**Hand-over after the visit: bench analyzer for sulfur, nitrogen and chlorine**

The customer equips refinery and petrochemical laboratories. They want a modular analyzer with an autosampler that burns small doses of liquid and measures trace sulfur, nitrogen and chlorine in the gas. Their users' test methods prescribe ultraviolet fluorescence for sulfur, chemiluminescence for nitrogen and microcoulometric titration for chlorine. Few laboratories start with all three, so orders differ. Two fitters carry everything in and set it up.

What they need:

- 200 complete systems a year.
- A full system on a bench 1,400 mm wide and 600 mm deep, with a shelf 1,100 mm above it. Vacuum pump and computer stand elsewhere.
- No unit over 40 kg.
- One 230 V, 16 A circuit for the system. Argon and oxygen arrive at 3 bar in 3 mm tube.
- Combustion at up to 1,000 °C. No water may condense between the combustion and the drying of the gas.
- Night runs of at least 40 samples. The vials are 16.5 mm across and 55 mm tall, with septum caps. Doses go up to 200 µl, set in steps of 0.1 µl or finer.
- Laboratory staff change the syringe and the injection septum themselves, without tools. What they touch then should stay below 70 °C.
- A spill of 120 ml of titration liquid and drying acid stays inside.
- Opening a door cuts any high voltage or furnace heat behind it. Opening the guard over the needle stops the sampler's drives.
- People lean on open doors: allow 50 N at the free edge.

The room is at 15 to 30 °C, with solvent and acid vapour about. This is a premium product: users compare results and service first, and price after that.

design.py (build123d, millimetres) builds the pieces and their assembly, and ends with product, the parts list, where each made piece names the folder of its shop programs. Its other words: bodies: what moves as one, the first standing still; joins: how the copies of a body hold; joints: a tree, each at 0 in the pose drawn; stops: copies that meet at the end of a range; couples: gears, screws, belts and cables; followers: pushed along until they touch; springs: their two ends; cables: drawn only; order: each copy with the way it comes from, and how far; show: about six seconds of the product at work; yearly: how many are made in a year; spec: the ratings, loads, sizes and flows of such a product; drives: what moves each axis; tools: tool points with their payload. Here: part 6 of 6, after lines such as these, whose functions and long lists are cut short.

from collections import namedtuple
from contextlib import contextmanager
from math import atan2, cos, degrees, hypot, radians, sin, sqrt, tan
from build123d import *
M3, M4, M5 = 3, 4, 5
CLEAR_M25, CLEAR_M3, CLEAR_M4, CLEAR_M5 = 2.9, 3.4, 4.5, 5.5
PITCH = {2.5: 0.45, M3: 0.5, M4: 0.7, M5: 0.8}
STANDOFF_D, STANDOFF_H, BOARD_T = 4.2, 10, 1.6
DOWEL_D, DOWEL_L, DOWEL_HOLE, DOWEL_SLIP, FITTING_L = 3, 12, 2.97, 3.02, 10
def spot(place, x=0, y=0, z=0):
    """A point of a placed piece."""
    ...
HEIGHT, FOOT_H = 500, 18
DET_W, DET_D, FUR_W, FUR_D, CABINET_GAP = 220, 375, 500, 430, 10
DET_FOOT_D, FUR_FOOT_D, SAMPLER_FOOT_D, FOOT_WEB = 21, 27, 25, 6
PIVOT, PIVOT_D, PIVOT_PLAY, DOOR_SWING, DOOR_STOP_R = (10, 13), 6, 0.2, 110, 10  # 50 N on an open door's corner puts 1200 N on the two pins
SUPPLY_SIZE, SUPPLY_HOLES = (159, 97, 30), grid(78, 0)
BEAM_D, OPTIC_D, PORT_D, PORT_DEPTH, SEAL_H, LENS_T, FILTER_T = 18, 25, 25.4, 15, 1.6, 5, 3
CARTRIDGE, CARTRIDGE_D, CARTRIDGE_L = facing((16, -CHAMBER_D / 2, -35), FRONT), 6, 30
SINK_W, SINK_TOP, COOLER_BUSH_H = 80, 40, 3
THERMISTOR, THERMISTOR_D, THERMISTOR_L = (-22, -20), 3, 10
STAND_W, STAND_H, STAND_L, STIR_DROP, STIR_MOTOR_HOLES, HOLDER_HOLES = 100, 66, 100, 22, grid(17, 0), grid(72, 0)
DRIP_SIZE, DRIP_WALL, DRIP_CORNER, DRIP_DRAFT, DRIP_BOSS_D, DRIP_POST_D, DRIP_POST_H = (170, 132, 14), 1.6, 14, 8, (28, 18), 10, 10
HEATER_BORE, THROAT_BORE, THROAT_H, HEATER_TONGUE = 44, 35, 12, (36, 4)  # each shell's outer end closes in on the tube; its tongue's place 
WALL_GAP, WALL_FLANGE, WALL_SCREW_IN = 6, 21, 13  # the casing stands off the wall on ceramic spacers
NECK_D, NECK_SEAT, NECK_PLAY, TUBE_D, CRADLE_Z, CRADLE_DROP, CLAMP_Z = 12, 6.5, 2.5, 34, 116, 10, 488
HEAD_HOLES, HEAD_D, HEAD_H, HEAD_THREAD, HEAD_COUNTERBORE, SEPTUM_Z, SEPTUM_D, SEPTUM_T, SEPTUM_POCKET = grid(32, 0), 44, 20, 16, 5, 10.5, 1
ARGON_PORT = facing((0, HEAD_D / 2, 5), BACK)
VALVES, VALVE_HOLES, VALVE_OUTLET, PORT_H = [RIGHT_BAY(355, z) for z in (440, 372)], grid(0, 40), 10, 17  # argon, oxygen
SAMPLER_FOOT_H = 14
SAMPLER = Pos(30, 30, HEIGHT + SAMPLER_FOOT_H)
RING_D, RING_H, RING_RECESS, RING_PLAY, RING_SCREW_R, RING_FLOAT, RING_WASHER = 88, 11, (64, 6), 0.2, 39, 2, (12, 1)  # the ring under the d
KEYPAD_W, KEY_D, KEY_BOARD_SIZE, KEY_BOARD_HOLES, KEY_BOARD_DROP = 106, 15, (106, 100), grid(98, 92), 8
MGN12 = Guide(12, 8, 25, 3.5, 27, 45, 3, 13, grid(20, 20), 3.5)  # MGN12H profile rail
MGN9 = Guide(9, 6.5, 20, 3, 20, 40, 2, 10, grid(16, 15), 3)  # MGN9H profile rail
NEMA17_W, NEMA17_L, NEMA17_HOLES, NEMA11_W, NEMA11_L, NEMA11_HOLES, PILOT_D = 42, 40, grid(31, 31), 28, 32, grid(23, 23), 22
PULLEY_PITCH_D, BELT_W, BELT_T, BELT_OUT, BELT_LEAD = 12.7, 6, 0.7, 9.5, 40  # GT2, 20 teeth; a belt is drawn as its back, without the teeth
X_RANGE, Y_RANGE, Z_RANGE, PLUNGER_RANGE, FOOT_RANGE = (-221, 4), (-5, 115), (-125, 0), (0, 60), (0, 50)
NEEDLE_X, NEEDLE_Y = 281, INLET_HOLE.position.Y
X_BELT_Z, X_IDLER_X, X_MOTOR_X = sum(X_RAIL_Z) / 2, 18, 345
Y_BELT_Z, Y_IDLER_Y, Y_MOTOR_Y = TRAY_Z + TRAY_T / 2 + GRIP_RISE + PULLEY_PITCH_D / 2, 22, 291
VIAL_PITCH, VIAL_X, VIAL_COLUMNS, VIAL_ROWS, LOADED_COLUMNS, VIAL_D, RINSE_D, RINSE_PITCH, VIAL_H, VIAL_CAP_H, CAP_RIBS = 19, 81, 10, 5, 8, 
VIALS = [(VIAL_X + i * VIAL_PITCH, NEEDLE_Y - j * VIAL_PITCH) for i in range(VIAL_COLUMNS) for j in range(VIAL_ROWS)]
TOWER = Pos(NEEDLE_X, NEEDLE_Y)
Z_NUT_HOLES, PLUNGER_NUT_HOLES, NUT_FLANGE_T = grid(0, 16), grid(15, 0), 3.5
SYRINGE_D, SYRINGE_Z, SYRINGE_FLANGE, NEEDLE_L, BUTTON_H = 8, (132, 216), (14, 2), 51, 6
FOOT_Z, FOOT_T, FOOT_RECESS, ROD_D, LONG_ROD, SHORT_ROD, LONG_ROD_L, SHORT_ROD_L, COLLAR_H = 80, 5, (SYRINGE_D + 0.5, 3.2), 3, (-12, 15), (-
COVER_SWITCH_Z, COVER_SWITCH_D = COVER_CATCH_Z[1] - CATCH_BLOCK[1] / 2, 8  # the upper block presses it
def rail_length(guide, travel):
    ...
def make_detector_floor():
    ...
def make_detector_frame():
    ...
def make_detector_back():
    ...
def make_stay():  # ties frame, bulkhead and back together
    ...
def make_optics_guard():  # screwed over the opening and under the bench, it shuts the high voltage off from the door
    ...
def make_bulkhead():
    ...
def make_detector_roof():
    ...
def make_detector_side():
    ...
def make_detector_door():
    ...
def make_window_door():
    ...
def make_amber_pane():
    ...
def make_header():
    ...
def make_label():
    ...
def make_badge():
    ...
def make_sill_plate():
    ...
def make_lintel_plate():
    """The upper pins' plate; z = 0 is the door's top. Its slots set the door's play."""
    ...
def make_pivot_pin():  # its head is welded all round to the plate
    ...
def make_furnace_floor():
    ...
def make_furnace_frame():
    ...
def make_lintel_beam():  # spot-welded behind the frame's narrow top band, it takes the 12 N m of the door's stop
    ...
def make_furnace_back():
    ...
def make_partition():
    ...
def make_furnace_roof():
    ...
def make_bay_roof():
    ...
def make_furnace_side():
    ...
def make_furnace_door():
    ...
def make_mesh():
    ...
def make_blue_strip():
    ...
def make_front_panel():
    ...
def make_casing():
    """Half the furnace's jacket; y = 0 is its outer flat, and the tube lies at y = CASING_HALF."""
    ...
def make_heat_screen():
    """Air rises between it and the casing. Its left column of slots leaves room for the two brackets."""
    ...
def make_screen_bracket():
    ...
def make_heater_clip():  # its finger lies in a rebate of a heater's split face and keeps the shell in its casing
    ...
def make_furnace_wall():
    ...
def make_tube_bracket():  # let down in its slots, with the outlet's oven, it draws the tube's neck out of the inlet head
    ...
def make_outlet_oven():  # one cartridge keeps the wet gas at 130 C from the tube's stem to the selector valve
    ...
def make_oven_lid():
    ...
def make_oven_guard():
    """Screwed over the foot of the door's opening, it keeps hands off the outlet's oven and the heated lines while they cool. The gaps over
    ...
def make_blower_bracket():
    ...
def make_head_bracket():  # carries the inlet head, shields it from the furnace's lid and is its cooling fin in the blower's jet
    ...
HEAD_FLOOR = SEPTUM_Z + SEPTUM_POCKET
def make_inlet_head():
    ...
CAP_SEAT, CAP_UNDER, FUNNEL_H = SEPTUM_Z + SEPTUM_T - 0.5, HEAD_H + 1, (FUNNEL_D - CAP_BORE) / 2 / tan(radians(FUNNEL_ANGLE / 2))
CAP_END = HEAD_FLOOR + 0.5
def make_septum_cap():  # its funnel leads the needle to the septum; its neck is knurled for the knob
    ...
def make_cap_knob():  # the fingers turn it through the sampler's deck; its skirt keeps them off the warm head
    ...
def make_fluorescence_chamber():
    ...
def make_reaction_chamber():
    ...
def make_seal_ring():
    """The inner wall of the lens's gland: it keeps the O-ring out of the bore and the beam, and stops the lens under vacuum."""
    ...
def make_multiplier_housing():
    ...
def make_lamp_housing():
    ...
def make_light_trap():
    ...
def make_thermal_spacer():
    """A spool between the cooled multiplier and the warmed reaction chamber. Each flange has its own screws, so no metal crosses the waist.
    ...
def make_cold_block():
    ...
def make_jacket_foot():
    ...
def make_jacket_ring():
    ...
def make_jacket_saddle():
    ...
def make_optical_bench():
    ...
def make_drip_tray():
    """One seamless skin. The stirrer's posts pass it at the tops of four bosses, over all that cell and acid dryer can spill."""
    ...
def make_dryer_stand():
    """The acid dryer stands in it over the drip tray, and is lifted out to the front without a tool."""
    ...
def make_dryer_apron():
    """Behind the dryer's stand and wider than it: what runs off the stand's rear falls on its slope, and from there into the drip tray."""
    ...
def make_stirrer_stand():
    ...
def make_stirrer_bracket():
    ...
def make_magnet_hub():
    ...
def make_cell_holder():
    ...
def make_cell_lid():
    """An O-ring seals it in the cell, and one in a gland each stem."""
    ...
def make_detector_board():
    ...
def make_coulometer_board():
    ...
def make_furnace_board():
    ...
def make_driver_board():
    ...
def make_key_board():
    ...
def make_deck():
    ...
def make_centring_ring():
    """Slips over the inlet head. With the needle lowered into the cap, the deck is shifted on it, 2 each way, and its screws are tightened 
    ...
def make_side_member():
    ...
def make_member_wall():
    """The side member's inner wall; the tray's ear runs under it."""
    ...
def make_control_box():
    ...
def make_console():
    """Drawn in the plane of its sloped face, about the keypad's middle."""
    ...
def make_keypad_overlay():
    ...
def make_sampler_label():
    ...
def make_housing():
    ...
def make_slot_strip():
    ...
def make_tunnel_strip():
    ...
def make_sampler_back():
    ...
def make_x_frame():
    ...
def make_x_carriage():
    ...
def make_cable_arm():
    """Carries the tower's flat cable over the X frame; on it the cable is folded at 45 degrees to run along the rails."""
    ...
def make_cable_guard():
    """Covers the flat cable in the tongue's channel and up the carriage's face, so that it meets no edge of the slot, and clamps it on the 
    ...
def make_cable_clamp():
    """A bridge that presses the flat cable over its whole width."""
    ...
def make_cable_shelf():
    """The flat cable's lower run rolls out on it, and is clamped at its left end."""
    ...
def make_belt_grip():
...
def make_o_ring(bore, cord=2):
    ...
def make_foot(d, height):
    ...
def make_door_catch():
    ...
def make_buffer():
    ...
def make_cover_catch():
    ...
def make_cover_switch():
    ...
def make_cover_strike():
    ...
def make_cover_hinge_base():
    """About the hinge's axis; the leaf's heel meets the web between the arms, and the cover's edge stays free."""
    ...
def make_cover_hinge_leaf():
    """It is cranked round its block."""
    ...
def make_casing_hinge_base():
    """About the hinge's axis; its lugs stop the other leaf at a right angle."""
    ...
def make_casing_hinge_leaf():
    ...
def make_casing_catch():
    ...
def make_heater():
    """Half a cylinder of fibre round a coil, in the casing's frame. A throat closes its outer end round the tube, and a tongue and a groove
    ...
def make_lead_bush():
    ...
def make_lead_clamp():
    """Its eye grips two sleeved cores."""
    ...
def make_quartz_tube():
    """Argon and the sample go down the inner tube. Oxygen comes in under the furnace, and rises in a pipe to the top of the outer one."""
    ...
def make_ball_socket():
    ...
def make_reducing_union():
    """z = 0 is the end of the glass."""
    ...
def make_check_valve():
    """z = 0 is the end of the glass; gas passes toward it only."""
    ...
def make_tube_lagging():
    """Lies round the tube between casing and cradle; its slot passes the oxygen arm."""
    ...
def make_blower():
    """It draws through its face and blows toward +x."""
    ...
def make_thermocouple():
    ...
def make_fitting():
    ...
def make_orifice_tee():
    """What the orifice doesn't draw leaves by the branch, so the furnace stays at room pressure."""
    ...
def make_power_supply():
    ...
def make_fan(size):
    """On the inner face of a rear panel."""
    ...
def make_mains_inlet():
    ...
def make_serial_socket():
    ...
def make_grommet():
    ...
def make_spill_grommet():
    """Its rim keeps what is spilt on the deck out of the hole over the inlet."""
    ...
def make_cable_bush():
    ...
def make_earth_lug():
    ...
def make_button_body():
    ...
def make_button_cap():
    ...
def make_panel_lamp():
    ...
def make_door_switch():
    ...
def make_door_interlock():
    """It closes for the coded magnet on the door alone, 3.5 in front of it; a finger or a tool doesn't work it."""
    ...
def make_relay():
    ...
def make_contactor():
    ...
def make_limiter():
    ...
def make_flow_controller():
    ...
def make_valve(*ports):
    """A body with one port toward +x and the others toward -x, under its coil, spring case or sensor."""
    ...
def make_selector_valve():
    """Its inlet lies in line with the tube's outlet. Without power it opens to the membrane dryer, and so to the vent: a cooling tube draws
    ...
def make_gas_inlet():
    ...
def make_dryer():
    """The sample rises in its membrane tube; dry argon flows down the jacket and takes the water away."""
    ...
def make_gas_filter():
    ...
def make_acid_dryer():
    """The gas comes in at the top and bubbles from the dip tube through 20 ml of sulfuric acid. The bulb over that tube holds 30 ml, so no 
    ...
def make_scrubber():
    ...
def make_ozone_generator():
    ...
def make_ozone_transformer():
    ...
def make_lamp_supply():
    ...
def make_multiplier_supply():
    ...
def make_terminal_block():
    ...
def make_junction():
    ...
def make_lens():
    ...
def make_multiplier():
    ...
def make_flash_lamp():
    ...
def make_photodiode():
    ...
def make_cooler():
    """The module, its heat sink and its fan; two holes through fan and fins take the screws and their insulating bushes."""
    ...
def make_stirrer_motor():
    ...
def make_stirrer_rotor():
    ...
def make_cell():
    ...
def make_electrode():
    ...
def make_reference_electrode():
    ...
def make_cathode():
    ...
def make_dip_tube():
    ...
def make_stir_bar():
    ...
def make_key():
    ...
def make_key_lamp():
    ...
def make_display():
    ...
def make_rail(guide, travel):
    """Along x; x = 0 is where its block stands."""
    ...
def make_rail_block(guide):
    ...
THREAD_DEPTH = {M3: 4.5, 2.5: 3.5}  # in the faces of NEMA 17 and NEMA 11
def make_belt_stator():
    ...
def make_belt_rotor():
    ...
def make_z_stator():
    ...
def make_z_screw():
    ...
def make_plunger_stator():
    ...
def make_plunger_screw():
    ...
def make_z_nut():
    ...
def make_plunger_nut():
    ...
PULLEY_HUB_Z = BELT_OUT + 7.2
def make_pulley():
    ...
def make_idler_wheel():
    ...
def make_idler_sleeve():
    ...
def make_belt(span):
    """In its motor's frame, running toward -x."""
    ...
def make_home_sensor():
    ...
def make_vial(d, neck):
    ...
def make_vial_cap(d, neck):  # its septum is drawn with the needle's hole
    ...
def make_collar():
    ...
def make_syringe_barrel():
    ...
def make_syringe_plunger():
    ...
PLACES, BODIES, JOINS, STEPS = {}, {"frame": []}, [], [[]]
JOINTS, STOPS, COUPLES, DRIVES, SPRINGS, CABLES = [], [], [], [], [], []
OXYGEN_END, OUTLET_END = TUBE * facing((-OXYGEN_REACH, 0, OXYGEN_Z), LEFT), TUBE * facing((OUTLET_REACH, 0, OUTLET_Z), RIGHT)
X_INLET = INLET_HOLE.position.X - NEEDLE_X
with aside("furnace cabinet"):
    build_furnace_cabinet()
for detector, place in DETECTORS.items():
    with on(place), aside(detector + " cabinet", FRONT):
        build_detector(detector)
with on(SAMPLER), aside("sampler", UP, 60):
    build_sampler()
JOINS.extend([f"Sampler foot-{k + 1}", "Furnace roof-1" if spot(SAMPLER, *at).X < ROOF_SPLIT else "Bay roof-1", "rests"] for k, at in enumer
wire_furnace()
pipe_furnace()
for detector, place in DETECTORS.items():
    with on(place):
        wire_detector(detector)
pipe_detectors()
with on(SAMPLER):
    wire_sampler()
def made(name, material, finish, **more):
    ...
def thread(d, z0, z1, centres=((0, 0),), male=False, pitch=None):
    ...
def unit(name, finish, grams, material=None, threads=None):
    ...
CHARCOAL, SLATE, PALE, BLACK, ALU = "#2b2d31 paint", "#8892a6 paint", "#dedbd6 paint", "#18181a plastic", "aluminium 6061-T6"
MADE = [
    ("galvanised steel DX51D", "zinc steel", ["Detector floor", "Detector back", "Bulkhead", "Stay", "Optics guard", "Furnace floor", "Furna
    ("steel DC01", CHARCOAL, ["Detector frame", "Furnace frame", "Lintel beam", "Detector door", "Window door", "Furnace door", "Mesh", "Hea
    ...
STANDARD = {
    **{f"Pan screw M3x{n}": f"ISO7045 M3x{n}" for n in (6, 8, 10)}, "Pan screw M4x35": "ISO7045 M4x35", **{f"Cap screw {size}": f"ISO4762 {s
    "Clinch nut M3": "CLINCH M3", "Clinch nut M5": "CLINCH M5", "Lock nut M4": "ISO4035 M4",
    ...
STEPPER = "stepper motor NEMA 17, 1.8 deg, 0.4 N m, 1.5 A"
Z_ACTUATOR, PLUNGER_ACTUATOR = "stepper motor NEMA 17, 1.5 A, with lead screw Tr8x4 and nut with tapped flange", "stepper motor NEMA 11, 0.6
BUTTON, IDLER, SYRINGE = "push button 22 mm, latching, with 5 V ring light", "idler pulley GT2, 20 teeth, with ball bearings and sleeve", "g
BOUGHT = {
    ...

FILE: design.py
    "Blower": unit("radial fan 50 x 15, 24 V 2.5 W, 2 l/s", BLACK, 28),
    "Check valve": unit("PTFE check valve, 10 mbar, FFKM seat, compression ends for 6 mm glass and 3 mm tube", "white plastic", 9, "PTFE"),
    "Quartz tube": unit("quartz combustion tube 34 x 30 with inner tube, wool plug, oxygen pipe and ball joint", "clear", 200, "glass"),
    "Ball socket": unit("quartz socket joint with 6 mm elbow and pinch clip", "clear", 9, "glass"),
    "Reducing union": unit("PTFE compression union, 6 mm glass to 3 mm tube", "white plastic", 6, "PTFE"),
    **{f"O-ring {size}": {"bought": f"ORING {size}", "material": "rubber FKM"} for size in ("12x2", "21x2", "26x2")},  # FKM bears heat and ozone
    **{f"O-ring {size}": {"bought": f"ORING {size}", "material": "rubber EPDM"} for size in ("8x1.5", "52x2")},  # EPDM bears the titration cell's acetic acid
    "Septum": unit("septum 11 x 3, pre-slit", "red rubber", 0.3, "silicone"),  # its slit closes behind the needle; it is drawn as a hole
    "Thermocouple": unit("sheathed duplex thermocouple type K, 2 mm, nickel-chromium-silicon sheath for 1250 C, with flange", "stainless steel", 20),
    "Terminal block": unit("steatite terminal block, 3 poles, 25 A", "white plastic", 32, "ceramic"),
    **{name: unit("compression fitting M5 for 3 mm tube, with thread seal" + more, "stainless steel", 4, "stainless steel 316", thread(M5, 0, -FITTING_L, male=True))
       for name, more in (("Fitting", ""), ("Orifice fitting", " and 0.2 mm orifice"), ("Orifice tee", ", overflow branch and 0.2 mm orifice"))},
    **{name: unit("bulkhead union M10 for 3 mm tube", "stainless steel", 20, "stainless steel 316", thread(10, 0, -16, male=True, pitch=1.5)) for name in ("Gas inlet", "Gas outlet")},
    "Flow controller": unit("mass flow controller 0 to 1 l/min, 24 V 3 W, 0.5 MPa", "#b8bcc2 paint", 480),
    "Valve": unit("solenoid shut-off valve with three outlets, 24 V 3 W, 0.5 MPa, cleaned for oxygen", "brass", 130),  # one of argon's outlets is plugged
    "Change-over valve": unit("3/2 solenoid valve, 24 V 3 W, 0.5 MPa, cleaned for oxygen", "brass", 130),  # without power it passes argon
    "Relief valve": unit("in-line relief valve 0.3 bar with vent port, cleaned for oxygen", "brass", 120),
    "Pressure sensor": unit("in-line pressure sensor 0 to 1 bar, 5 V, cleaned for oxygen", "stainless steel", 90),
    "Selector valve": unit("3/2 PTFE isolation valve for gas to 150 C, 24 V 3 W", "#d8d4c8 paint", 120),
    "Dryer": unit("membrane tube dryer with purge jacket, purge orifice for 1 l/min and clips", "white plastic", 130),
    "Gas filter": unit("PTFE filter holder 47 mm with clip", "white plastic", 110),
    "Acid dryer": unit("gas washing bottle 30 x 120 with dip tube, 30 ml safety bulb, ground head and clip", "clear", 70, "glass"),
    "Scrubber": unit("activated carbon cartridge 60 x 106 with clips", "#50545a paint", 450),
    "Relay": unit("solid-state relay 240 V 25 A on heat sink", "black anodised aluminium", 300),
    "Contactor": unit("contactor 20 A, coil 24 V", "#8a8d92 plastic", 380),
    "Limiter": unit("over-temperature limiter, two type K inputs, 24 V", "#c8c8c0 plastic", 160),
    "Door switch": unit("plunger door switch M12, 24 V 3 A, 3 N, 4 mm of overtravel", BLACK, 12, threads=thread(12, 0, -20, male=True, pitch=1)),
    "Door interlock": unit("coded magnetic safety switch M12, 24 V 0.5 A, closes within 6 mm", BLACK, 14, threads=thread(12, 0, -20, male=True, pitch=1)),
    "Interlock magnet": unit("coded magnet 14 x 6 for a safety switch", "nickel", 5),
    "Switch nut": unit("panel nut M12x1", "nickel", 2, threads=thread(12, 0, 3, pitch=1)),
    "Power supply": unit("enclosed power supply 100 to 240 V / 24 V 150 W", "aluminium", 600, threads=thread(M3, 0, 6, SUPPLY_HOLES)),
    **{f"Fan {size}": unit(f"fan {size} x 25, 24 V {watts} W", BLACK, grams) for size, watts, grams in ((80, 2, 85), (120, 5, 180))},
    "Mains inlet": unit("mains inlet IEC C14 with switch, fuse and filter, 250 V 10 A", BLACK, 95),
    "Serial socket": unit("D-sub socket, 9 poles", "nickel", 8),
    "Toothed washer": unit("toothed lock washer DIN 6797 M4", "zinc steel", 0.2),
    "Earth lug": unit("ring terminal M4", "brass", 1),
    "Button body": unit(BUTTON, "chrome", 28, threads=thread(22, 0, -20, male=True, pitch=1)),
    "Button cap": unit(BUTTON, "#3c8fe0 plastic", 1),
    "Button nut": unit("panel nut M22x1", "nickel", 5, threads=thread(22, 0, 3, pitch=1)),
    "Panel lamp": unit("panel LED 3 mm in a snap-in clip", "#a0a0a4 plastic", 0.5),
    "Lens": unit("fused silica lens 25 mm", "clear", 6, "glass"),
    **{name: unit(f"optical filter 25 x 3, {band}", "clear", 4, "glass") for name, band in (("Excitation filter", "206 to 224 nm"), ("Emission filter", "300 to 400 nm"), ("Grey filter", "density 2"), ("Red filter", "from 590 nm"))},
    "Multiplier": unit("photomultiplier 28 mm in magnetic shield, with potted divider socket", "chrome", 190),
    "Flash lamp": unit("xenon flash lamp 10 W with trigger socket", "chrome", 70),
    "Photodiode": unit("ultraviolet photodiode in 8 mm holder", "nickel", 4),
    "Multiplier supply": unit("potted high-voltage module 24 V / 400 to 1000 V, with bleeder and shrouded socket", "#b8bcc2 paint", 70),
    "Lamp supply": unit("flash lamp supply 24 V 15 W, with bleeder and shrouded socket", "#b8bcc2 paint", 480),
    "Ozone generator": unit("ozone discharge tube 30 x 126 with clips", "stainless steel", 320),
    "Ozone transformer": unit("potted ozone supply 24 V 20 W / 6 kV, with shrouded socket", BLACK, 520),
    "Cooler": unit("thermoelectric cooler 24 V 40 W on a heat sink 80 x 80 x 36 with fan, 0.4 K/W", "black anodised aluminium", 330),
    "Thermistor": unit("NTC thermistor 10 k in a 3 mm sleeve", "nickel", 0.4),
    "Cartridge heater": unit("cartridge heater 6 x 30, 24 V 20 W, with thermostat and thermal fuse", "stainless steel", 6),
    "Stirrer motor": unit("DC motor 28 mm, 24 V 3 W", "zinc steel", 50, threads=thread(M3, 0, -6, STIR_MOTOR_HOLES)),
    "Stirrer rotor": unit("DC motor 28 mm, 24 V 3 W", "steel", 25),
    "Cell": unit("borosilicate titration cell 60 x 90 with ground mouth 56", "clear", 85, "glass"),
    "Electrode": unit("silver electrode in an 8 mm glass stem", "clear", 14, "glass"),
    "Reference electrode": unit("double-junction reference electrode 8 mm, with ceramic junction", "clear", 16, "glass"),
    "Cathode": unit("platinum electrode in an 8 mm glass tube, closed by a frit", "clear", 14, "glass"),
    "Dip tube": unit("glass gas inlet tube 8 mm with 6 mm end", "clear", 10, "glass"),
    "Stir bar": unit("PTFE stirring bar 24 x 7", "white plastic", 3),
    "Dark key": unit("tactile switch 12 x 12 with round cap, grey", "#55575e plastic", 2),
    "White key": unit("tactile switch 12 x 12 with round cap, white", "white plastic", 2),
    "Key lamp": unit("LED 3 mm on spacer", "#a0a0a4 plastic", 0.3),
    "Display": unit("liquid crystal display module 20 x 2, I2C, 5 V", "#9aa39a plastic", 22),
    **{name + " rail": unit(f"linear guide {size}, {rail_length(guide, travel)} mm", "steel", round(grams * rail_length(guide, travel))) for name, size, guide, travel, grams in
       (("X", "MGN12H", MGN12, X_RANGE, 0.65), ("Z", "MGN12H", MGN12, Z_RANGE, 0.65), ("Y", "MGN9H", MGN9, Y_RANGE, 0.38), ("Plunger", "MGN9H", MGN9, PLUNGER_RANGE, 0.38))},
    **{name + " block": unit(f"linear guide {size}, {rail_length(guide, travel)} mm", "steel", grams, threads=thread(M3, guide.height, guide.height - guide.depth, guide.holes)) for name, size, guide, travel, grams in
       (("X", "MGN12H", MGN12, X_RANGE, 54), ("Z", "MGN12H", MGN12, Z_RANGE, 54), ("Y", "MGN9H", MGN9, Y_RANGE, 26), ("Plunger", "MGN9H", MGN9, PLUNGER_RANGE, 26))},
    "Belt stator": unit(STEPPER, "#2a2a2c paint", 220, threads=thread(M3, 0, -THREAD_DEPTH[M3], NEMA17_HOLES)),
    "Belt rotor": unit(STEPPER, "steel", 70),
    "Z stator": unit(Z_ACTUATOR, "#2a2a2c paint", 220, threads=thread(M3, 0, -THREAD_DEPTH[M3], NEMA17_HOLES)),
    "Z screw": unit(Z_ACTUATOR, "stainless steel", 125),
    "Z nut": unit(Z_ACTUATOR, "brass", 12, threads=thread(M3, 0, NUT_FLANGE_T, Z_NUT_HOLES)),
    "Plunger stator": unit(PLUNGER_ACTUATOR, "#2a2a2c paint", 85, threads=thread(2.5, 0, -THREAD_DEPTH[2.5], NEMA11_HOLES)),
    "Plunger screw": unit(PLUNGER_ACTUATOR, "stainless steel", 38),
    "Plunger nut": unit(PLUNGER_ACTUATOR, "brass", 11, threads=thread(M3, 0, NUT_FLANGE_T, PLUNGER_NUT_HOLES)),
    "Pulley": unit("timing pulley GT2, 20 teeth, bore 5", "aluminium", 6, threads=[{"male": False, "d": M3, "pitch": PITCH[M3], "from": [8, 0, PULLEY_HUB_Z], "to": [2.5, 0, PULLEY_HUB_Z]}]),
    "Idler sleeve": unit(IDLER, "steel", 3),
    "Idler wheel": unit(IDLER, "aluminium", 4),
    "X belt": unit(f"timing belt GT2, 6 x {2 * (X_MOTOR_X - X_IDLER_X) + BELT_LEAD}", "black rubber", 7, "rubber"),
    "Y belt": unit(f"timing belt GT2, 6 x {2 * (Y_MOTOR_Y - Y_IDLER_Y) + BELT_LEAD}", "black rubber", 6, "rubber"),
    "Home sensor": unit("slotted optical switch 5 mm, 5 V", BLACK, 2),
    "Junction": unit("connector block, 16 poles, 3 A, keyed", "white plastic", 9),
    "Collar": unit("shaft collar DIN 705, 3 x 7 x 5", "stainless steel", 1.2, threads=[{"male": False, "d": M3, "pitch": PITCH[M3], "from": [0, -3.5, COLLAR_H / 2], "to": [0, -ROD_D / 2, COLLAR_H / 2]}]),
    "Syringe barrel": unit(SYRINGE, "clear", 11, "glass"),
    "Syringe plunger": unit(SYRINGE, "stainless steel", 5),
    **{f"{kind} {part}": unit(f"glass vial {ml} ml with septum cap", finish, grams, material) for kind, ml, glass, cap in (("Sample", 6, 9, 1), ("Rinse", 28, 30, 3))
       for part, finish, grams, material in (("vial", "clear", glass, "glass"), ("cap", "white plastic", cap, "PP"))},
}
PIECES = {
    **{name: made(name, material, finish) for material, finish, names in MADE for name in names},
    "Inlet head": made("Inlet head", "stainless steel 316", "stainless steel", threads=thread(HEAD_THREAD, HEAD_H, HEAD_FLOOR + 2, pitch=1)),
    "Septum cap": made("Septum cap", "stainless steel 303", "stainless steel", threads=thread(HEAD_THREAD, CAP_UNDER, CAP_END, male=True, pitch=1)),
    "Foot spring": made("Foot spring", "stainless steel 304", "stainless steel"),
    **{name: {"bought": size} for name, size in STANDARD.items()},
    **BOUGHT,
}


def copies(name, piece):
    return [place * piece for place in PLACES[name]]


if __name__ == "__main__":
    assembly = Compound(children=[
        *copies("Furnace floor", make_furnace_floor()),  # Furnace floor
        *copies("Clinch nut M3", make_clinch_nut(M3, 6.3, 1.5)),  # Clinch nut M3
        *copies("Clinch nut M5", make_clinch_nut(M5, 8.7, 2)),  # Clinch nut M5
        *copies("Earth stud", rod(M4, 12)),  # Earth stud
        *copies("Earth lug", make_earth_lug()),  # Earth lug
        *copies("Toothed washer", ring(4.3, 8, 0.5)),  # Toothed washer
        *copies("Nut M4", make_nut(M4, 7, 3.2)),  # Nut M4
        *copies("Partition", make_partition()),  # Partition
        *copies("Furnace frame", make_furnace_frame()),  # Furnace frame
        *copies("Lintel beam", make_lintel_beam()),  # Lintel beam
        *copies("Furnace back", make_furnace_back()),  # Furnace back
        *copies("Standoff M3x10", ring(M3, STANDOFF_D, STANDOFF_H)),  # Standoff M3x10
        *copies("Grommet", make_grommet()),  # Grommet
        *copies("Furnace foot", make_foot(FUR_FOOT_D, FOOT_H)),  # Furnace foot
        *copies("Pan screw M3x10", make_pan_screw(10)),  # Pan screw M3x10
        *copies("Blue strip", make_blue_strip()),  # Blue strip
        *copies("Pan screw M3x6", make_pan_screw(6)),  # Pan screw M3x6
        *copies("Front panel", make_front_panel()),  # Front panel
        *copies("Label", make_label()),  # Label
        *copies("Button body", make_button_body()),  # Button body
        *copies("Button cap", make_button_cap()),  # Button cap
        *copies("Button nut", make_nut(22, 25, 3)),  # Button nut
        *copies("Panel lamp", make_panel_lamp()),  # Panel lamp
        *copies("Furnace wall", make_furnace_wall()),  # Furnace wall
        *copies("Casing", make_casing()),  # Casing
        *copies("Heat screen", make_heat_screen()),  # Heat screen
        *copies("Screen bracket", make_screen_bracket()),  # Screen bracket
        *copies("Heater", make_heater()),  # Heater
        *copies("Heater clip", make_heater_clip()),  # Heater clip
        *copies("Lead bush", make_lead_bush()),  # Lead bush
        *copies("Lead clamp", make_lead_clamp()),  # Lead clamp
        *copies("Casing spacer", ring(CLEAR_M3, 10, WALL_GAP)),  # Casing spacer
        *copies("Casing catch", make_casing_catch()),  # Casing catch
        *copies("Tube bracket", make_tube_bracket()),  # Tube bracket
        *copies("Outlet oven", make_outlet_oven()),  # Outlet oven
        *copies("Oven lid", make_oven_lid()),  # Oven lid
        *copies("Oven guard", make_oven_guard()),  # Oven guard
        *copies("Oven cartridge", rod(CARTRIDGE_D, CARTRIDGE_L + 2)),  # Oven cartridge
        *copies("Thumb screw M3x20", make_thumb_screw(20)),  # Thumb screw M3x20
        *copies("Tube lagging", make_tube_lagging()),  # Tube lagging
        *copies("Blower bracket", make_blower_bracket()),  # Blower bracket
        *copies("Blower", make_blower()),  # Blower
        *copies("Pan screw M3x8", make_pan_screw(8)),  # Pan screw M3x8
        *copies("Quartz tube", make_quartz_tube()),  # Quartz tube

        *copies("Neck plug", ring(NECK_D + 0.4, THROAT_BORE - 0.6, THROAT_H)),  # Neck plug
        *copies("Head bracket", make_head_bracket()),  # Head bracket
        *copies("Inlet head", make_inlet_head()),  # Inlet head
        *copies("O-ring 12x2", make_o_ring(12)),  # O-ring 12x2
        *copies("Septum", ring(0.8, SEPTUM_D, SEPTUM_T)),  # Septum
        *copies("Septum cap", make_septum_cap()),  # Septum cap
        *copies("Cap knob", make_cap_knob()),  # Cap knob
        *copies("Fitting", make_fitting()),  # Fitting
        *copies("Nut M3", make_nut(M3, 5.5, 2.4)),  # Nut M3
        *copies("Ball socket", make_ball_socket()),  # Ball socket
        *copies("Reducing union", make_reducing_union()),  # Reducing union
        *copies("Casing strike", make_casing_catch()),  # Casing strike
        *copies("Casing hinge base", make_casing_hinge_base()),  # Casing hinge base
        *copies("Casing hinge leaf", make_casing_hinge_leaf()),  # Casing hinge leaf
        *copies("Thermocouple", make_thermocouple()),  # Thermocouple
        *copies("Terminal block", make_terminal_block()),  # Terminal block
        *copies("Furnace board", make_furnace_board()),  # Furnace board
        *copies("Relay", make_relay()),  # Relay
        *copies("Contactor", make_contactor()),  # Contactor
        *copies("Limiter", make_limiter()),  # Limiter
        *copies("Flow controller", make_flow_controller()),  # Flow controller
        *copies("Valve", make_valve(-VALVE_OUTLET, 0, VALVE_OUTLET)),  # Valve
        *copies("Change-over valve", make_valve(-VALVE_OUTLET, VALVE_OUTLET)),  # Change-over valve
        *copies("Relief valve", make_valve(0)),  # Relief valve
        *copies("Pressure sensor", make_valve(0)),  # Pressure sensor
        *copies("Selector valve", make_selector_valve()),  # Selector valve
        *copies("Dryer", make_dryer()),  # Dryer
        *copies("Gas filter", make_gas_filter()),  # Gas filter
        *copies("Power supply", make_power_supply()),  # Power supply
        *copies("Fan 120", make_fan(120)),  # Fan 120
        *copies("Pan screw M4x35", make_pan_screw(35, M4)),  # Pan screw M4x35
        *copies("Mains inlet", make_mains_inlet()),  # Mains inlet
        *copies("Serial socket", make_serial_socket()),  # Serial socket
        *copies("Gas inlet", make_gas_inlet()),  # Gas inlet
        *copies("Nut M10", make_nut(10, 16, 5)),  # Nut M10
        *copies("Door switch", make_door_switch()),  # Door switch
        *copies("Door interlock", make_door_interlock()),  # Door interlock
        *copies("Interlock magnet", rod(14, 6, 0.5)),  # Interlock magnet
        *copies("Switch nut", make_nut(12, 15, 3)),  # Switch nut
        *copies("Lintel plate", make_lintel_plate()),  # Lintel plate
        *copies("Sill plate", make_sill_plate()),  # Sill plate
        *copies("Door catch", make_door_catch()),  # Door catch
        *copies("Furnace door", make_furnace_door()),  # Furnace door
        *copies("Mesh", make_mesh()),  # Mesh
        *copies("Badge", make_badge()),  # Badge
        *copies("Nylon washer", ring(PIVOT_D + 0.2, 12, 1)),  # Nylon washer
        *copies("Pivot pin", make_pivot_pin()),  # Pivot pin
        *copies("Furnace side", make_furnace_side()),  # Furnace side
        *copies("Cover screw M3x6", make_pan_screw(6)),  # Cover screw M3x6
        *copies("Furnace roof", make_furnace_roof()),  # Furnace roof
        *copies("Bay roof", make_bay_roof()),  # Bay roof
        *copies("Roof seal", ring(HEAD_D - 0.5, HEAD_D + 20, 2)),  # Roof seal
        *copies("Detector floor", make_detector_floor()),  # Detector floor
        *copies("Detector frame", make_detector_frame()),  # Detector frame
        *copies("Detector back", make_detector_back()),  # Detector back
        *copies("Stay", make_stay()),  # Stay
        *copies("Bulkhead", make_bulkhead()),  # Bulkhead
        *copies("Detector foot", make_foot(DET_FOOT_D, FOOT_H)),  # Detector foot
        *copies("Detector board", make_detector_board()),  # Detector board
        *copies("Coulometer board", make_coulometer_board()),  # Coulometer board
        *copies("Fan 80", make_fan(80)),  # Fan 80
        *copies("Gas outlet", make_gas_inlet()),  # Gas outlet
        *copies("Drip tray", make_drip_tray()),  # Drip tray
        *copies("Stirrer post", ring(5.3, DRIP_POST_D, DRIP_POST_H)),  # Stirrer post
        *copies("Cap screw M5x16", make_cap_screw(M5, 16)),  # Cap screw M5x16
        *copies("Stirrer stand", make_stirrer_stand()),  # Stirrer stand
        *copies("Cell holder", make_cell_holder()),  # Cell holder
        *copies("Stirrer bracket", make_stirrer_bracket()),  # Stirrer bracket
        *copies("Stirrer motor", make_stirrer_motor()),  # Stirrer motor
        *copies("Stirrer rotor", make_stirrer_rotor()),  # Stirrer rotor
        *copies("Magnet hub", make_magnet_hub()),  # Magnet hub
        *copies("Set screw M3x4", make_set_screw(4)),  # Set screw M3x4
        *copies("Magnet", rod(6, 3, 0.2)),  # Magnet
        *copies("Cell", make_cell()),  # Cell
        *copies("Stir bar", make_stir_bar()),  # Stir bar
        *copies("Cell lid", make_cell_lid()),  # Cell lid
        *copies("O-ring 52x2", make_o_ring(52)),  # O-ring 52x2
        *copies("O-ring 8x1.5", make_o_ring(8, 1.5)),  # O-ring 8x1.5
        *copies("Electrode", make_electrode()),  # Electrode
        *copies("Reference electrode", make_reference_electrode()),  # Reference electrode
        *copies("Cathode", make_cathode()),  # Cathode
        *copies("Dip tube", make_dip_tube()),  # Dip tube
        *copies("Acid dryer", make_acid_dryer()),  # Acid dryer
        *copies("Dryer stand", make_dryer_stand()),  # Dryer stand
        *copies("Dryer apron", make_dryer_apron()),  # Dryer apron
        *copies("Check valve", make_check_valve()),  # Check valve
        *copies("Window door", make_window_door()),  # Window door
        *copies("Amber pane", make_amber_pane()),  # Amber pane
        *copies("Header", make_header()),  # Header
        *copies("Detector side", make_detector_side()),  # Detector side
        *copies("Detector roof", make_detector_roof()),  # Detector roof
        *copies("Scrubber", make_scrubber()),  # Scrubber
        *copies("Optical bench", make_optical_bench()),  # Optical bench
        *copies("Reaction chamber", make_reaction_chamber()),  # Reaction chamber
        *copies("Seal ring", make_seal_ring()),  # Seal ring
        *copies("O-ring 21x2", make_o_ring(21)),  # O-ring 21x2
        *copies("Lens", make_lens()),  # Lens
        *copies("Red filter", rod(OPTIC_D, FILTER_T)),  # Red filter
        *copies("Thermal spacer", make_thermal_spacer()),  # Thermal spacer
        *copies("Multiplier housing", make_multiplier_housing()),  # Multiplier housing
        *copies("Cap screw M3x20", make_cap_screw(M3, 20)),  # Cap screw M3x20
        *copies("Multiplier", make_multiplier()),  # Multiplier
        *copies("O-ring 26x2", make_o_ring(26)),  # O-ring 26x2
        *copies("Set screw M3x5", make_set_screw(5)),  # Set screw M3x5
        *copies("Cold block", make_cold_block()),  # Cold block
        *copies("Thermistor", rod(THERMISTOR_D, THERMISTOR_L + 2)),  # Thermistor
        *copies("Jacket foot", make_jacket_foot()),  # Jacket foot
        *copies("Jacket ring", make_jacket_ring()),  # Jacket ring
        *copies("Jacket saddle", make_jacket_saddle()),  # Jacket saddle
        *copies("Set screw M3x8", make_set_screw(8)),  # Set screw M3x8
        *copies("Cooler", make_cooler()),  # Cooler
        *copies("Insulating bush", ring(3.2, 7, COOLER_BUSH_H)),  # Insulating bush
        *copies("Cap screw M3x14", make_cap_screw(M3, 14)),  # Cap screw M3x14
        *copies("Cartridge heater", rod(CARTRIDGE_D, CARTRIDGE_L + 2)),  # Cartridge heater
        *copies("Orifice fitting", make_fitting()),  # Orifice fitting
        *copies("Orifice tee", make_orifice_tee()),  # Orifice tee
        *copies("Cap screw M3x8", make_cap_screw(M3, 8)),  # Cap screw M3x8
        *copies("Ozone generator", make_ozone_generator()),  # Ozone generator
        *copies("Ozone transformer", make_ozone_transformer()),  # Ozone transformer
        *copies("Multiplier supply", make_multiplier_supply()),  # Multiplier supply
        *copies("Optics guard", make_optics_guard()),  # Optics guard
        *copies("Detector door", make_detector_door()),  # Detector door
        *copies("Fluorescence chamber", make_fluorescence_chamber()),  # Fluorescence chamber
        *copies("Emission filter", rod(OPTIC_D, FILTER_T)),  # Emission filter
        *copies("Cap screw M3x10", make_cap_screw(M3, 10)),  # Cap screw M3x10
        *copies("Excitation filter", rod(OPTIC_D, FILTER_T)),  # Excitation filter
        *copies("Lamp housing", make_lamp_housing()),  # Lamp housing
        *copies("Flash lamp", make_flash_lamp()),  # Flash lamp
        *copies("Grey filter", rod(OPTIC_D, FILTER_T)),  # Grey filter
        *copies("Light trap", make_light_trap()),  # Light trap
        *copies("Photodiode", make_photodiode()),  # Photodiode
        *copies("Set screw M3x16", make_set_screw(16)),  # Set screw M3x16
        *copies("Lamp supply", make_lamp_supply()),  # Lamp supply
        *copies("Deck", make_deck()),  # Deck
        *copies("Spill grommet", make_spill_grommet()),  # Spill grommet
        *copies("Centring ring", make_centring_ring()),  # Centring ring
        *copies("Wide washer", ring(3.2, *RING_WASHER)),  # Wide washer
        *copies("Sampler foot", make_foot(SAMPLER_FOOT_D, SAMPLER_FOOT_H)),  # Sampler foot
        *copies("Y rail", make_rail(MGN9, Y_RANGE)),  # Y rail
        *copies("Y block", make_rail_block(MGN9)),  # Y block
        *copies("Buffer", make_buffer()),  # Buffer
        *copies("Home sensor", make_home_sensor()),  # Home sensor
        *copies("Tray", make_tray()),  # Tray
        *copies("Dowel 3x12", rod(DOWEL_D, DOWEL_L, 0.3)),  # Dowel 3x12
        *copies("Dowel 3x10", rod(DOWEL_D, 10, 0.3)),  # Dowel 3x10
        *copies("Belt grip", make_belt_grip()),  # Belt grip
        *copies("Cap screw M3x12", make_cap_screw(M3, 12)),  # Cap screw M3x12
        *copies("Y motor bracket", make_y_motor_bracket()),  # Y motor bracket
        *copies("Belt stator", make_belt_stator()),  # Belt stator
        *copies("Belt rotor", make_belt_rotor()),  # Belt rotor
        *copies("Pulley", make_pulley()),  # Pulley
        *copies("Y idler bracket", make_y_idler_bracket()),  # Y idler bracket
        *copies("Idler sleeve", make_idler_sleeve()),  # Idler sleeve
        *copies("Idler wheel", make_idler_wheel()),  # Idler wheel
        *copies("Cap screw M4x18", make_cap_screw(M4, 18)),  # Cap screw M4x18
        *copies("Lock nut M4", make_nut(M4, 7, 2)),  # Lock nut M4
        *copies("Y belt", make_belt(Y_MOTOR_Y - Y_IDLER_Y)),  # Y belt
        *copies("X frame", make_x_frame()),  # X frame
        *copies("X rail", make_rail(MGN12, X_RANGE)),  # X rail
        *copies("X block", make_rail_block(MGN12)),  # X block
        *copies("X carriage", make_x_carriage()),  # X carriage
        *copies("Cap screw M3x6", make_cap_screw(M3, 6)),  # Cap screw M3x6
        *copies("X belt", make_belt(X_MOTOR_X - X_IDLER_X)),  # X belt
        *copies("Cable arm", make_cable_arm()),  # Cable arm
        *copies("Cable guard", make_cable_guard()),  # Cable guard
        *copies("Cable clamp", make_cable_clamp()),  # Cable clamp
        *copies("Cable shelf", make_cable_shelf()),  # Cable shelf
        *copies("Driver board", make_driver_board()),  # Driver board
        *copies("Housing", make_housing()),  # Housing
        *copies("Slot strip", make_slot_strip()),  # Slot strip
        *copies("Tunnel strip", make_tunnel_strip()),  # Tunnel strip
        *copies("Sampler back", make_sampler_back()),  # Sampler back
        *copies("Spine", make_spine()),  # Spine
        *copies("Cable bush", make_cable_bush()),  # Cable bush
        *copies("Z rail", make_rail(MGN12, Z_RANGE)),  # Z rail
        *copies("Z block", make_rail_block(MGN12)),  # Z block
        *copies("Junction", make_junction()),  # Junction
        *copies("Z carriage", make_z_carriage()),  # Z carriage
        *copies("Plunger rail", make_rail(MGN9, PLUNGER_RANGE)),  # Plunger rail
        *copies("Plunger block", make_rail_block(MGN9)),  # Plunger block
        *copies("Plunger slider", make_plunger_slider()),  # Plunger slider
        *copies("Cap screw M3x16", make_cap_screw(M3, 16)),  # Cap screw M3x16
        *copies("Syringe holder", make_syringe_holder()),  # Syringe holder
        *copies("Holder arm", make_holder_arm()),  # Holder arm
        *copies("Clamp block", make_clamp_block()),  # Clamp block
        *copies("Spring seat", make_spring_seat()),  # Spring seat
        *copies("Nut arm", make_nut_arm()),  # Nut arm
        *copies("Z motor bracket", make_z_motor_bracket()),  # Z motor bracket
        *copies("Z stator", make_z_stator()),  # Z stator
        *copies("Z screw", make_z_screw()),  # Z screw
        *copies("Z nut", make_z_nut()),  # Z nut
        *copies("Carriage head", make_carriage_head()),  # Carriage head
        *copies("Plunger stator", make_plunger_stator()),  # Plunger stator
        *copies("Plunger screw", make_plunger_screw()),  # Plunger screw
        *copies("Plunger nut", make_plunger_nut()),  # Plunger nut
        *copies("Cap screw M3x30", make_cap_screw(M3, 30)),  # Cap screw M3x30
        *copies("Cap screw M2.5x8", make_cap_screw(2.5, 8)),  # Cap screw M2.5x8
        *copies("Syringe barrel", make_syringe_barrel()),  # Syringe barrel
        *copies("Syringe plunger", make_syringe_plunger()),  # Syringe plunger
        *copies("Flange fork", make_flange_fork()),  # Flange fork
        *copies("Latch bar", make_latch_bar()),  # Latch bar
        *copies("Latch pad", make_latch_pad()),  # Latch pad
        *copies("Latch knob", make_latch_knob()),  # Latch knob
        *copies("Thumb screw M3x6", make_thumb_screw(6)),  # Thumb screw M3x6
        *copies("Thumb screw M3x16", make_thumb_screw(16)),  # Thumb screw M3x16
        *copies("Collar", make_collar()),  # Collar
        *copies("Foot spring", make_foot_spring()),  # Foot spring
        *copies("Vial foot", make_vial_foot()),  # Vial foot
        *copies("Long rod", make_long_rod()),  # Long rod
        *copies("Short rod", make_short_rod()),  # Short rod
        *copies("Cap screw M4x16", make_cap_screw(M4, 16)),  # Cap screw M4x16
        *copies("Tower front", make_tower_front()),  # Tower front
        *copies("Cover catch", make_cover_catch()),  # Cover catch
        *copies("Cover switch", make_cover_switch()),  # Cover switch
        *copies("Cover switch nut", make_nut(COVER_SWITCH_D, 11, 2.5)),  # Cover switch nut
        *copies("Tower cover", make_tower_cover()),  # Tower cover
        *copies("Cover strike", make_cover_strike()),  # Cover strike
        *copies("Hinge block", make_hinge_block()),  # Hinge block
        *copies("Catch block", make_catch_block()),  # Catch block
        *copies("Cover hinge base", make_cover_hinge_base()),  # Cover hinge base
        *copies("Cover hinge leaf", make_cover_hinge_leaf()),  # Cover hinge leaf
        *copies("Tower shell", make_tower_shell()),  # Tower shell
        *copies("Cover screw M3x8", make_pan_screw(8)),  # Cover screw M3x8
        *copies("Side member", make_side_member()),  # Side member
        *copies("Member wall", make_member_wall()),  # Member wall
        *copies("Control box", make_control_box()),  # Control box
        *copies("Console", make_console()),  # Console
        *copies("Standoff M3x8", ring(M3, STANDOFF_D, KEY_BOARD_DROP)),  # Standoff M3x8
        *copies("Keypad overlay", make_keypad_overlay()),  # Keypad overlay
        *copies("Sampler label", make_sampler_label()),  # Sampler label
        *copies("Key board", make_key_board()),  # Key board
        *copies("Dark key", make_key()),  # Dark key
        *copies("White key", make_key()),  # White key
        *copies("Key lamp", make_key_lamp()),  # Key lamp
        *copies("Display", make_display()),  # Display
        *copies("Rack", make_rack()),  # Rack
        *copies("Rack floor", make_rack_floor()),  # Rack floor
        *copies("Sample vial", make_vial(VIAL_D, 13)),  # Sample vial
        *copies("Sample cap", make_vial_cap(VIAL_D + 0.5, 13)),  # Sample cap
        *copies("Rinse vial", make_vial(RINSE_D, 22)),  # Rinse vial
        *copies("Rinse cap", make_vial_cap(RINSE_D - 1, 22)),  # Rinse cap
    ])

SAMPLE, DIP, DOSE = 12, -55, 48
product = {
    "name": "Sulfur, nitrogen and chlorine analyzer with syringe autosampler",
    "yearly": 200,
    "pieces": PIECES,
    "bodies": BODIES,
    "joins": JOINS,
    "joints": sorted(JOINTS, key=lambda j: ["frame", "x", "z"].index(j["on"])),
    "stops": STOPS,
    "couples": COUPLES,
    "followers": [{"joint": "foot", "between": ["Vial foot-1", "Septum cap-1", f"Sample cap-{SAMPLE + 1}"], "toward": -1}],
    "springs": SPRINGS,
    "drives": DRIVES,
    "tools": [{"on": "Syringe holder-1", "at": list(spot(SAMPLER * TOWER, z=SYRINGE_Z[0] - NEEDLE_L)), "payload_kg": 0.02}],
    "cables": CABLES,
    "order": STEPS[0],
    "show": [
        {"move": {"x": VIALS[SAMPLE][0] - NEEDLE_X, "y": NEEDLE_Y - VIALS[SAMPLE][1]}, "seconds": 1},
        {"move": {"z": DIP}, "seconds": 0.9},
        {"move": {"plunger": DOSE}, "seconds": 1},
        {"move": {"z": 0}, "seconds": 0.9},
        {"move": {"x": X_INLET, "y": Y_RANGE[1]}, "seconds": 0.8},
        {"move": {"z": Z_RANGE[0]}, "seconds": 1.6},
        {"move": {"plunger": 0, "stirrer": 720}, "seconds": 1},
    ],
    "spec": {
        "size": [FUR_W + 3 * (DET_W + CABINET_GAP), FUR_D, None], "grams": 108000, "volts": 230, "watts": 2880,
        "hot": {"Cartridge heater-1": 45, "Oven cartridge-1": 130, **{f"Heater-{k + 1}": 1000 for k in range(4)}},
        "flows": [{"of": "argon", "bar": 0.1, "bore": 1.5, "in": list(spot(INLET_HEAD * ARGON_PORT, z=9)), "out": list(spot(OUTLET_END, z=-2))}],
    },
}
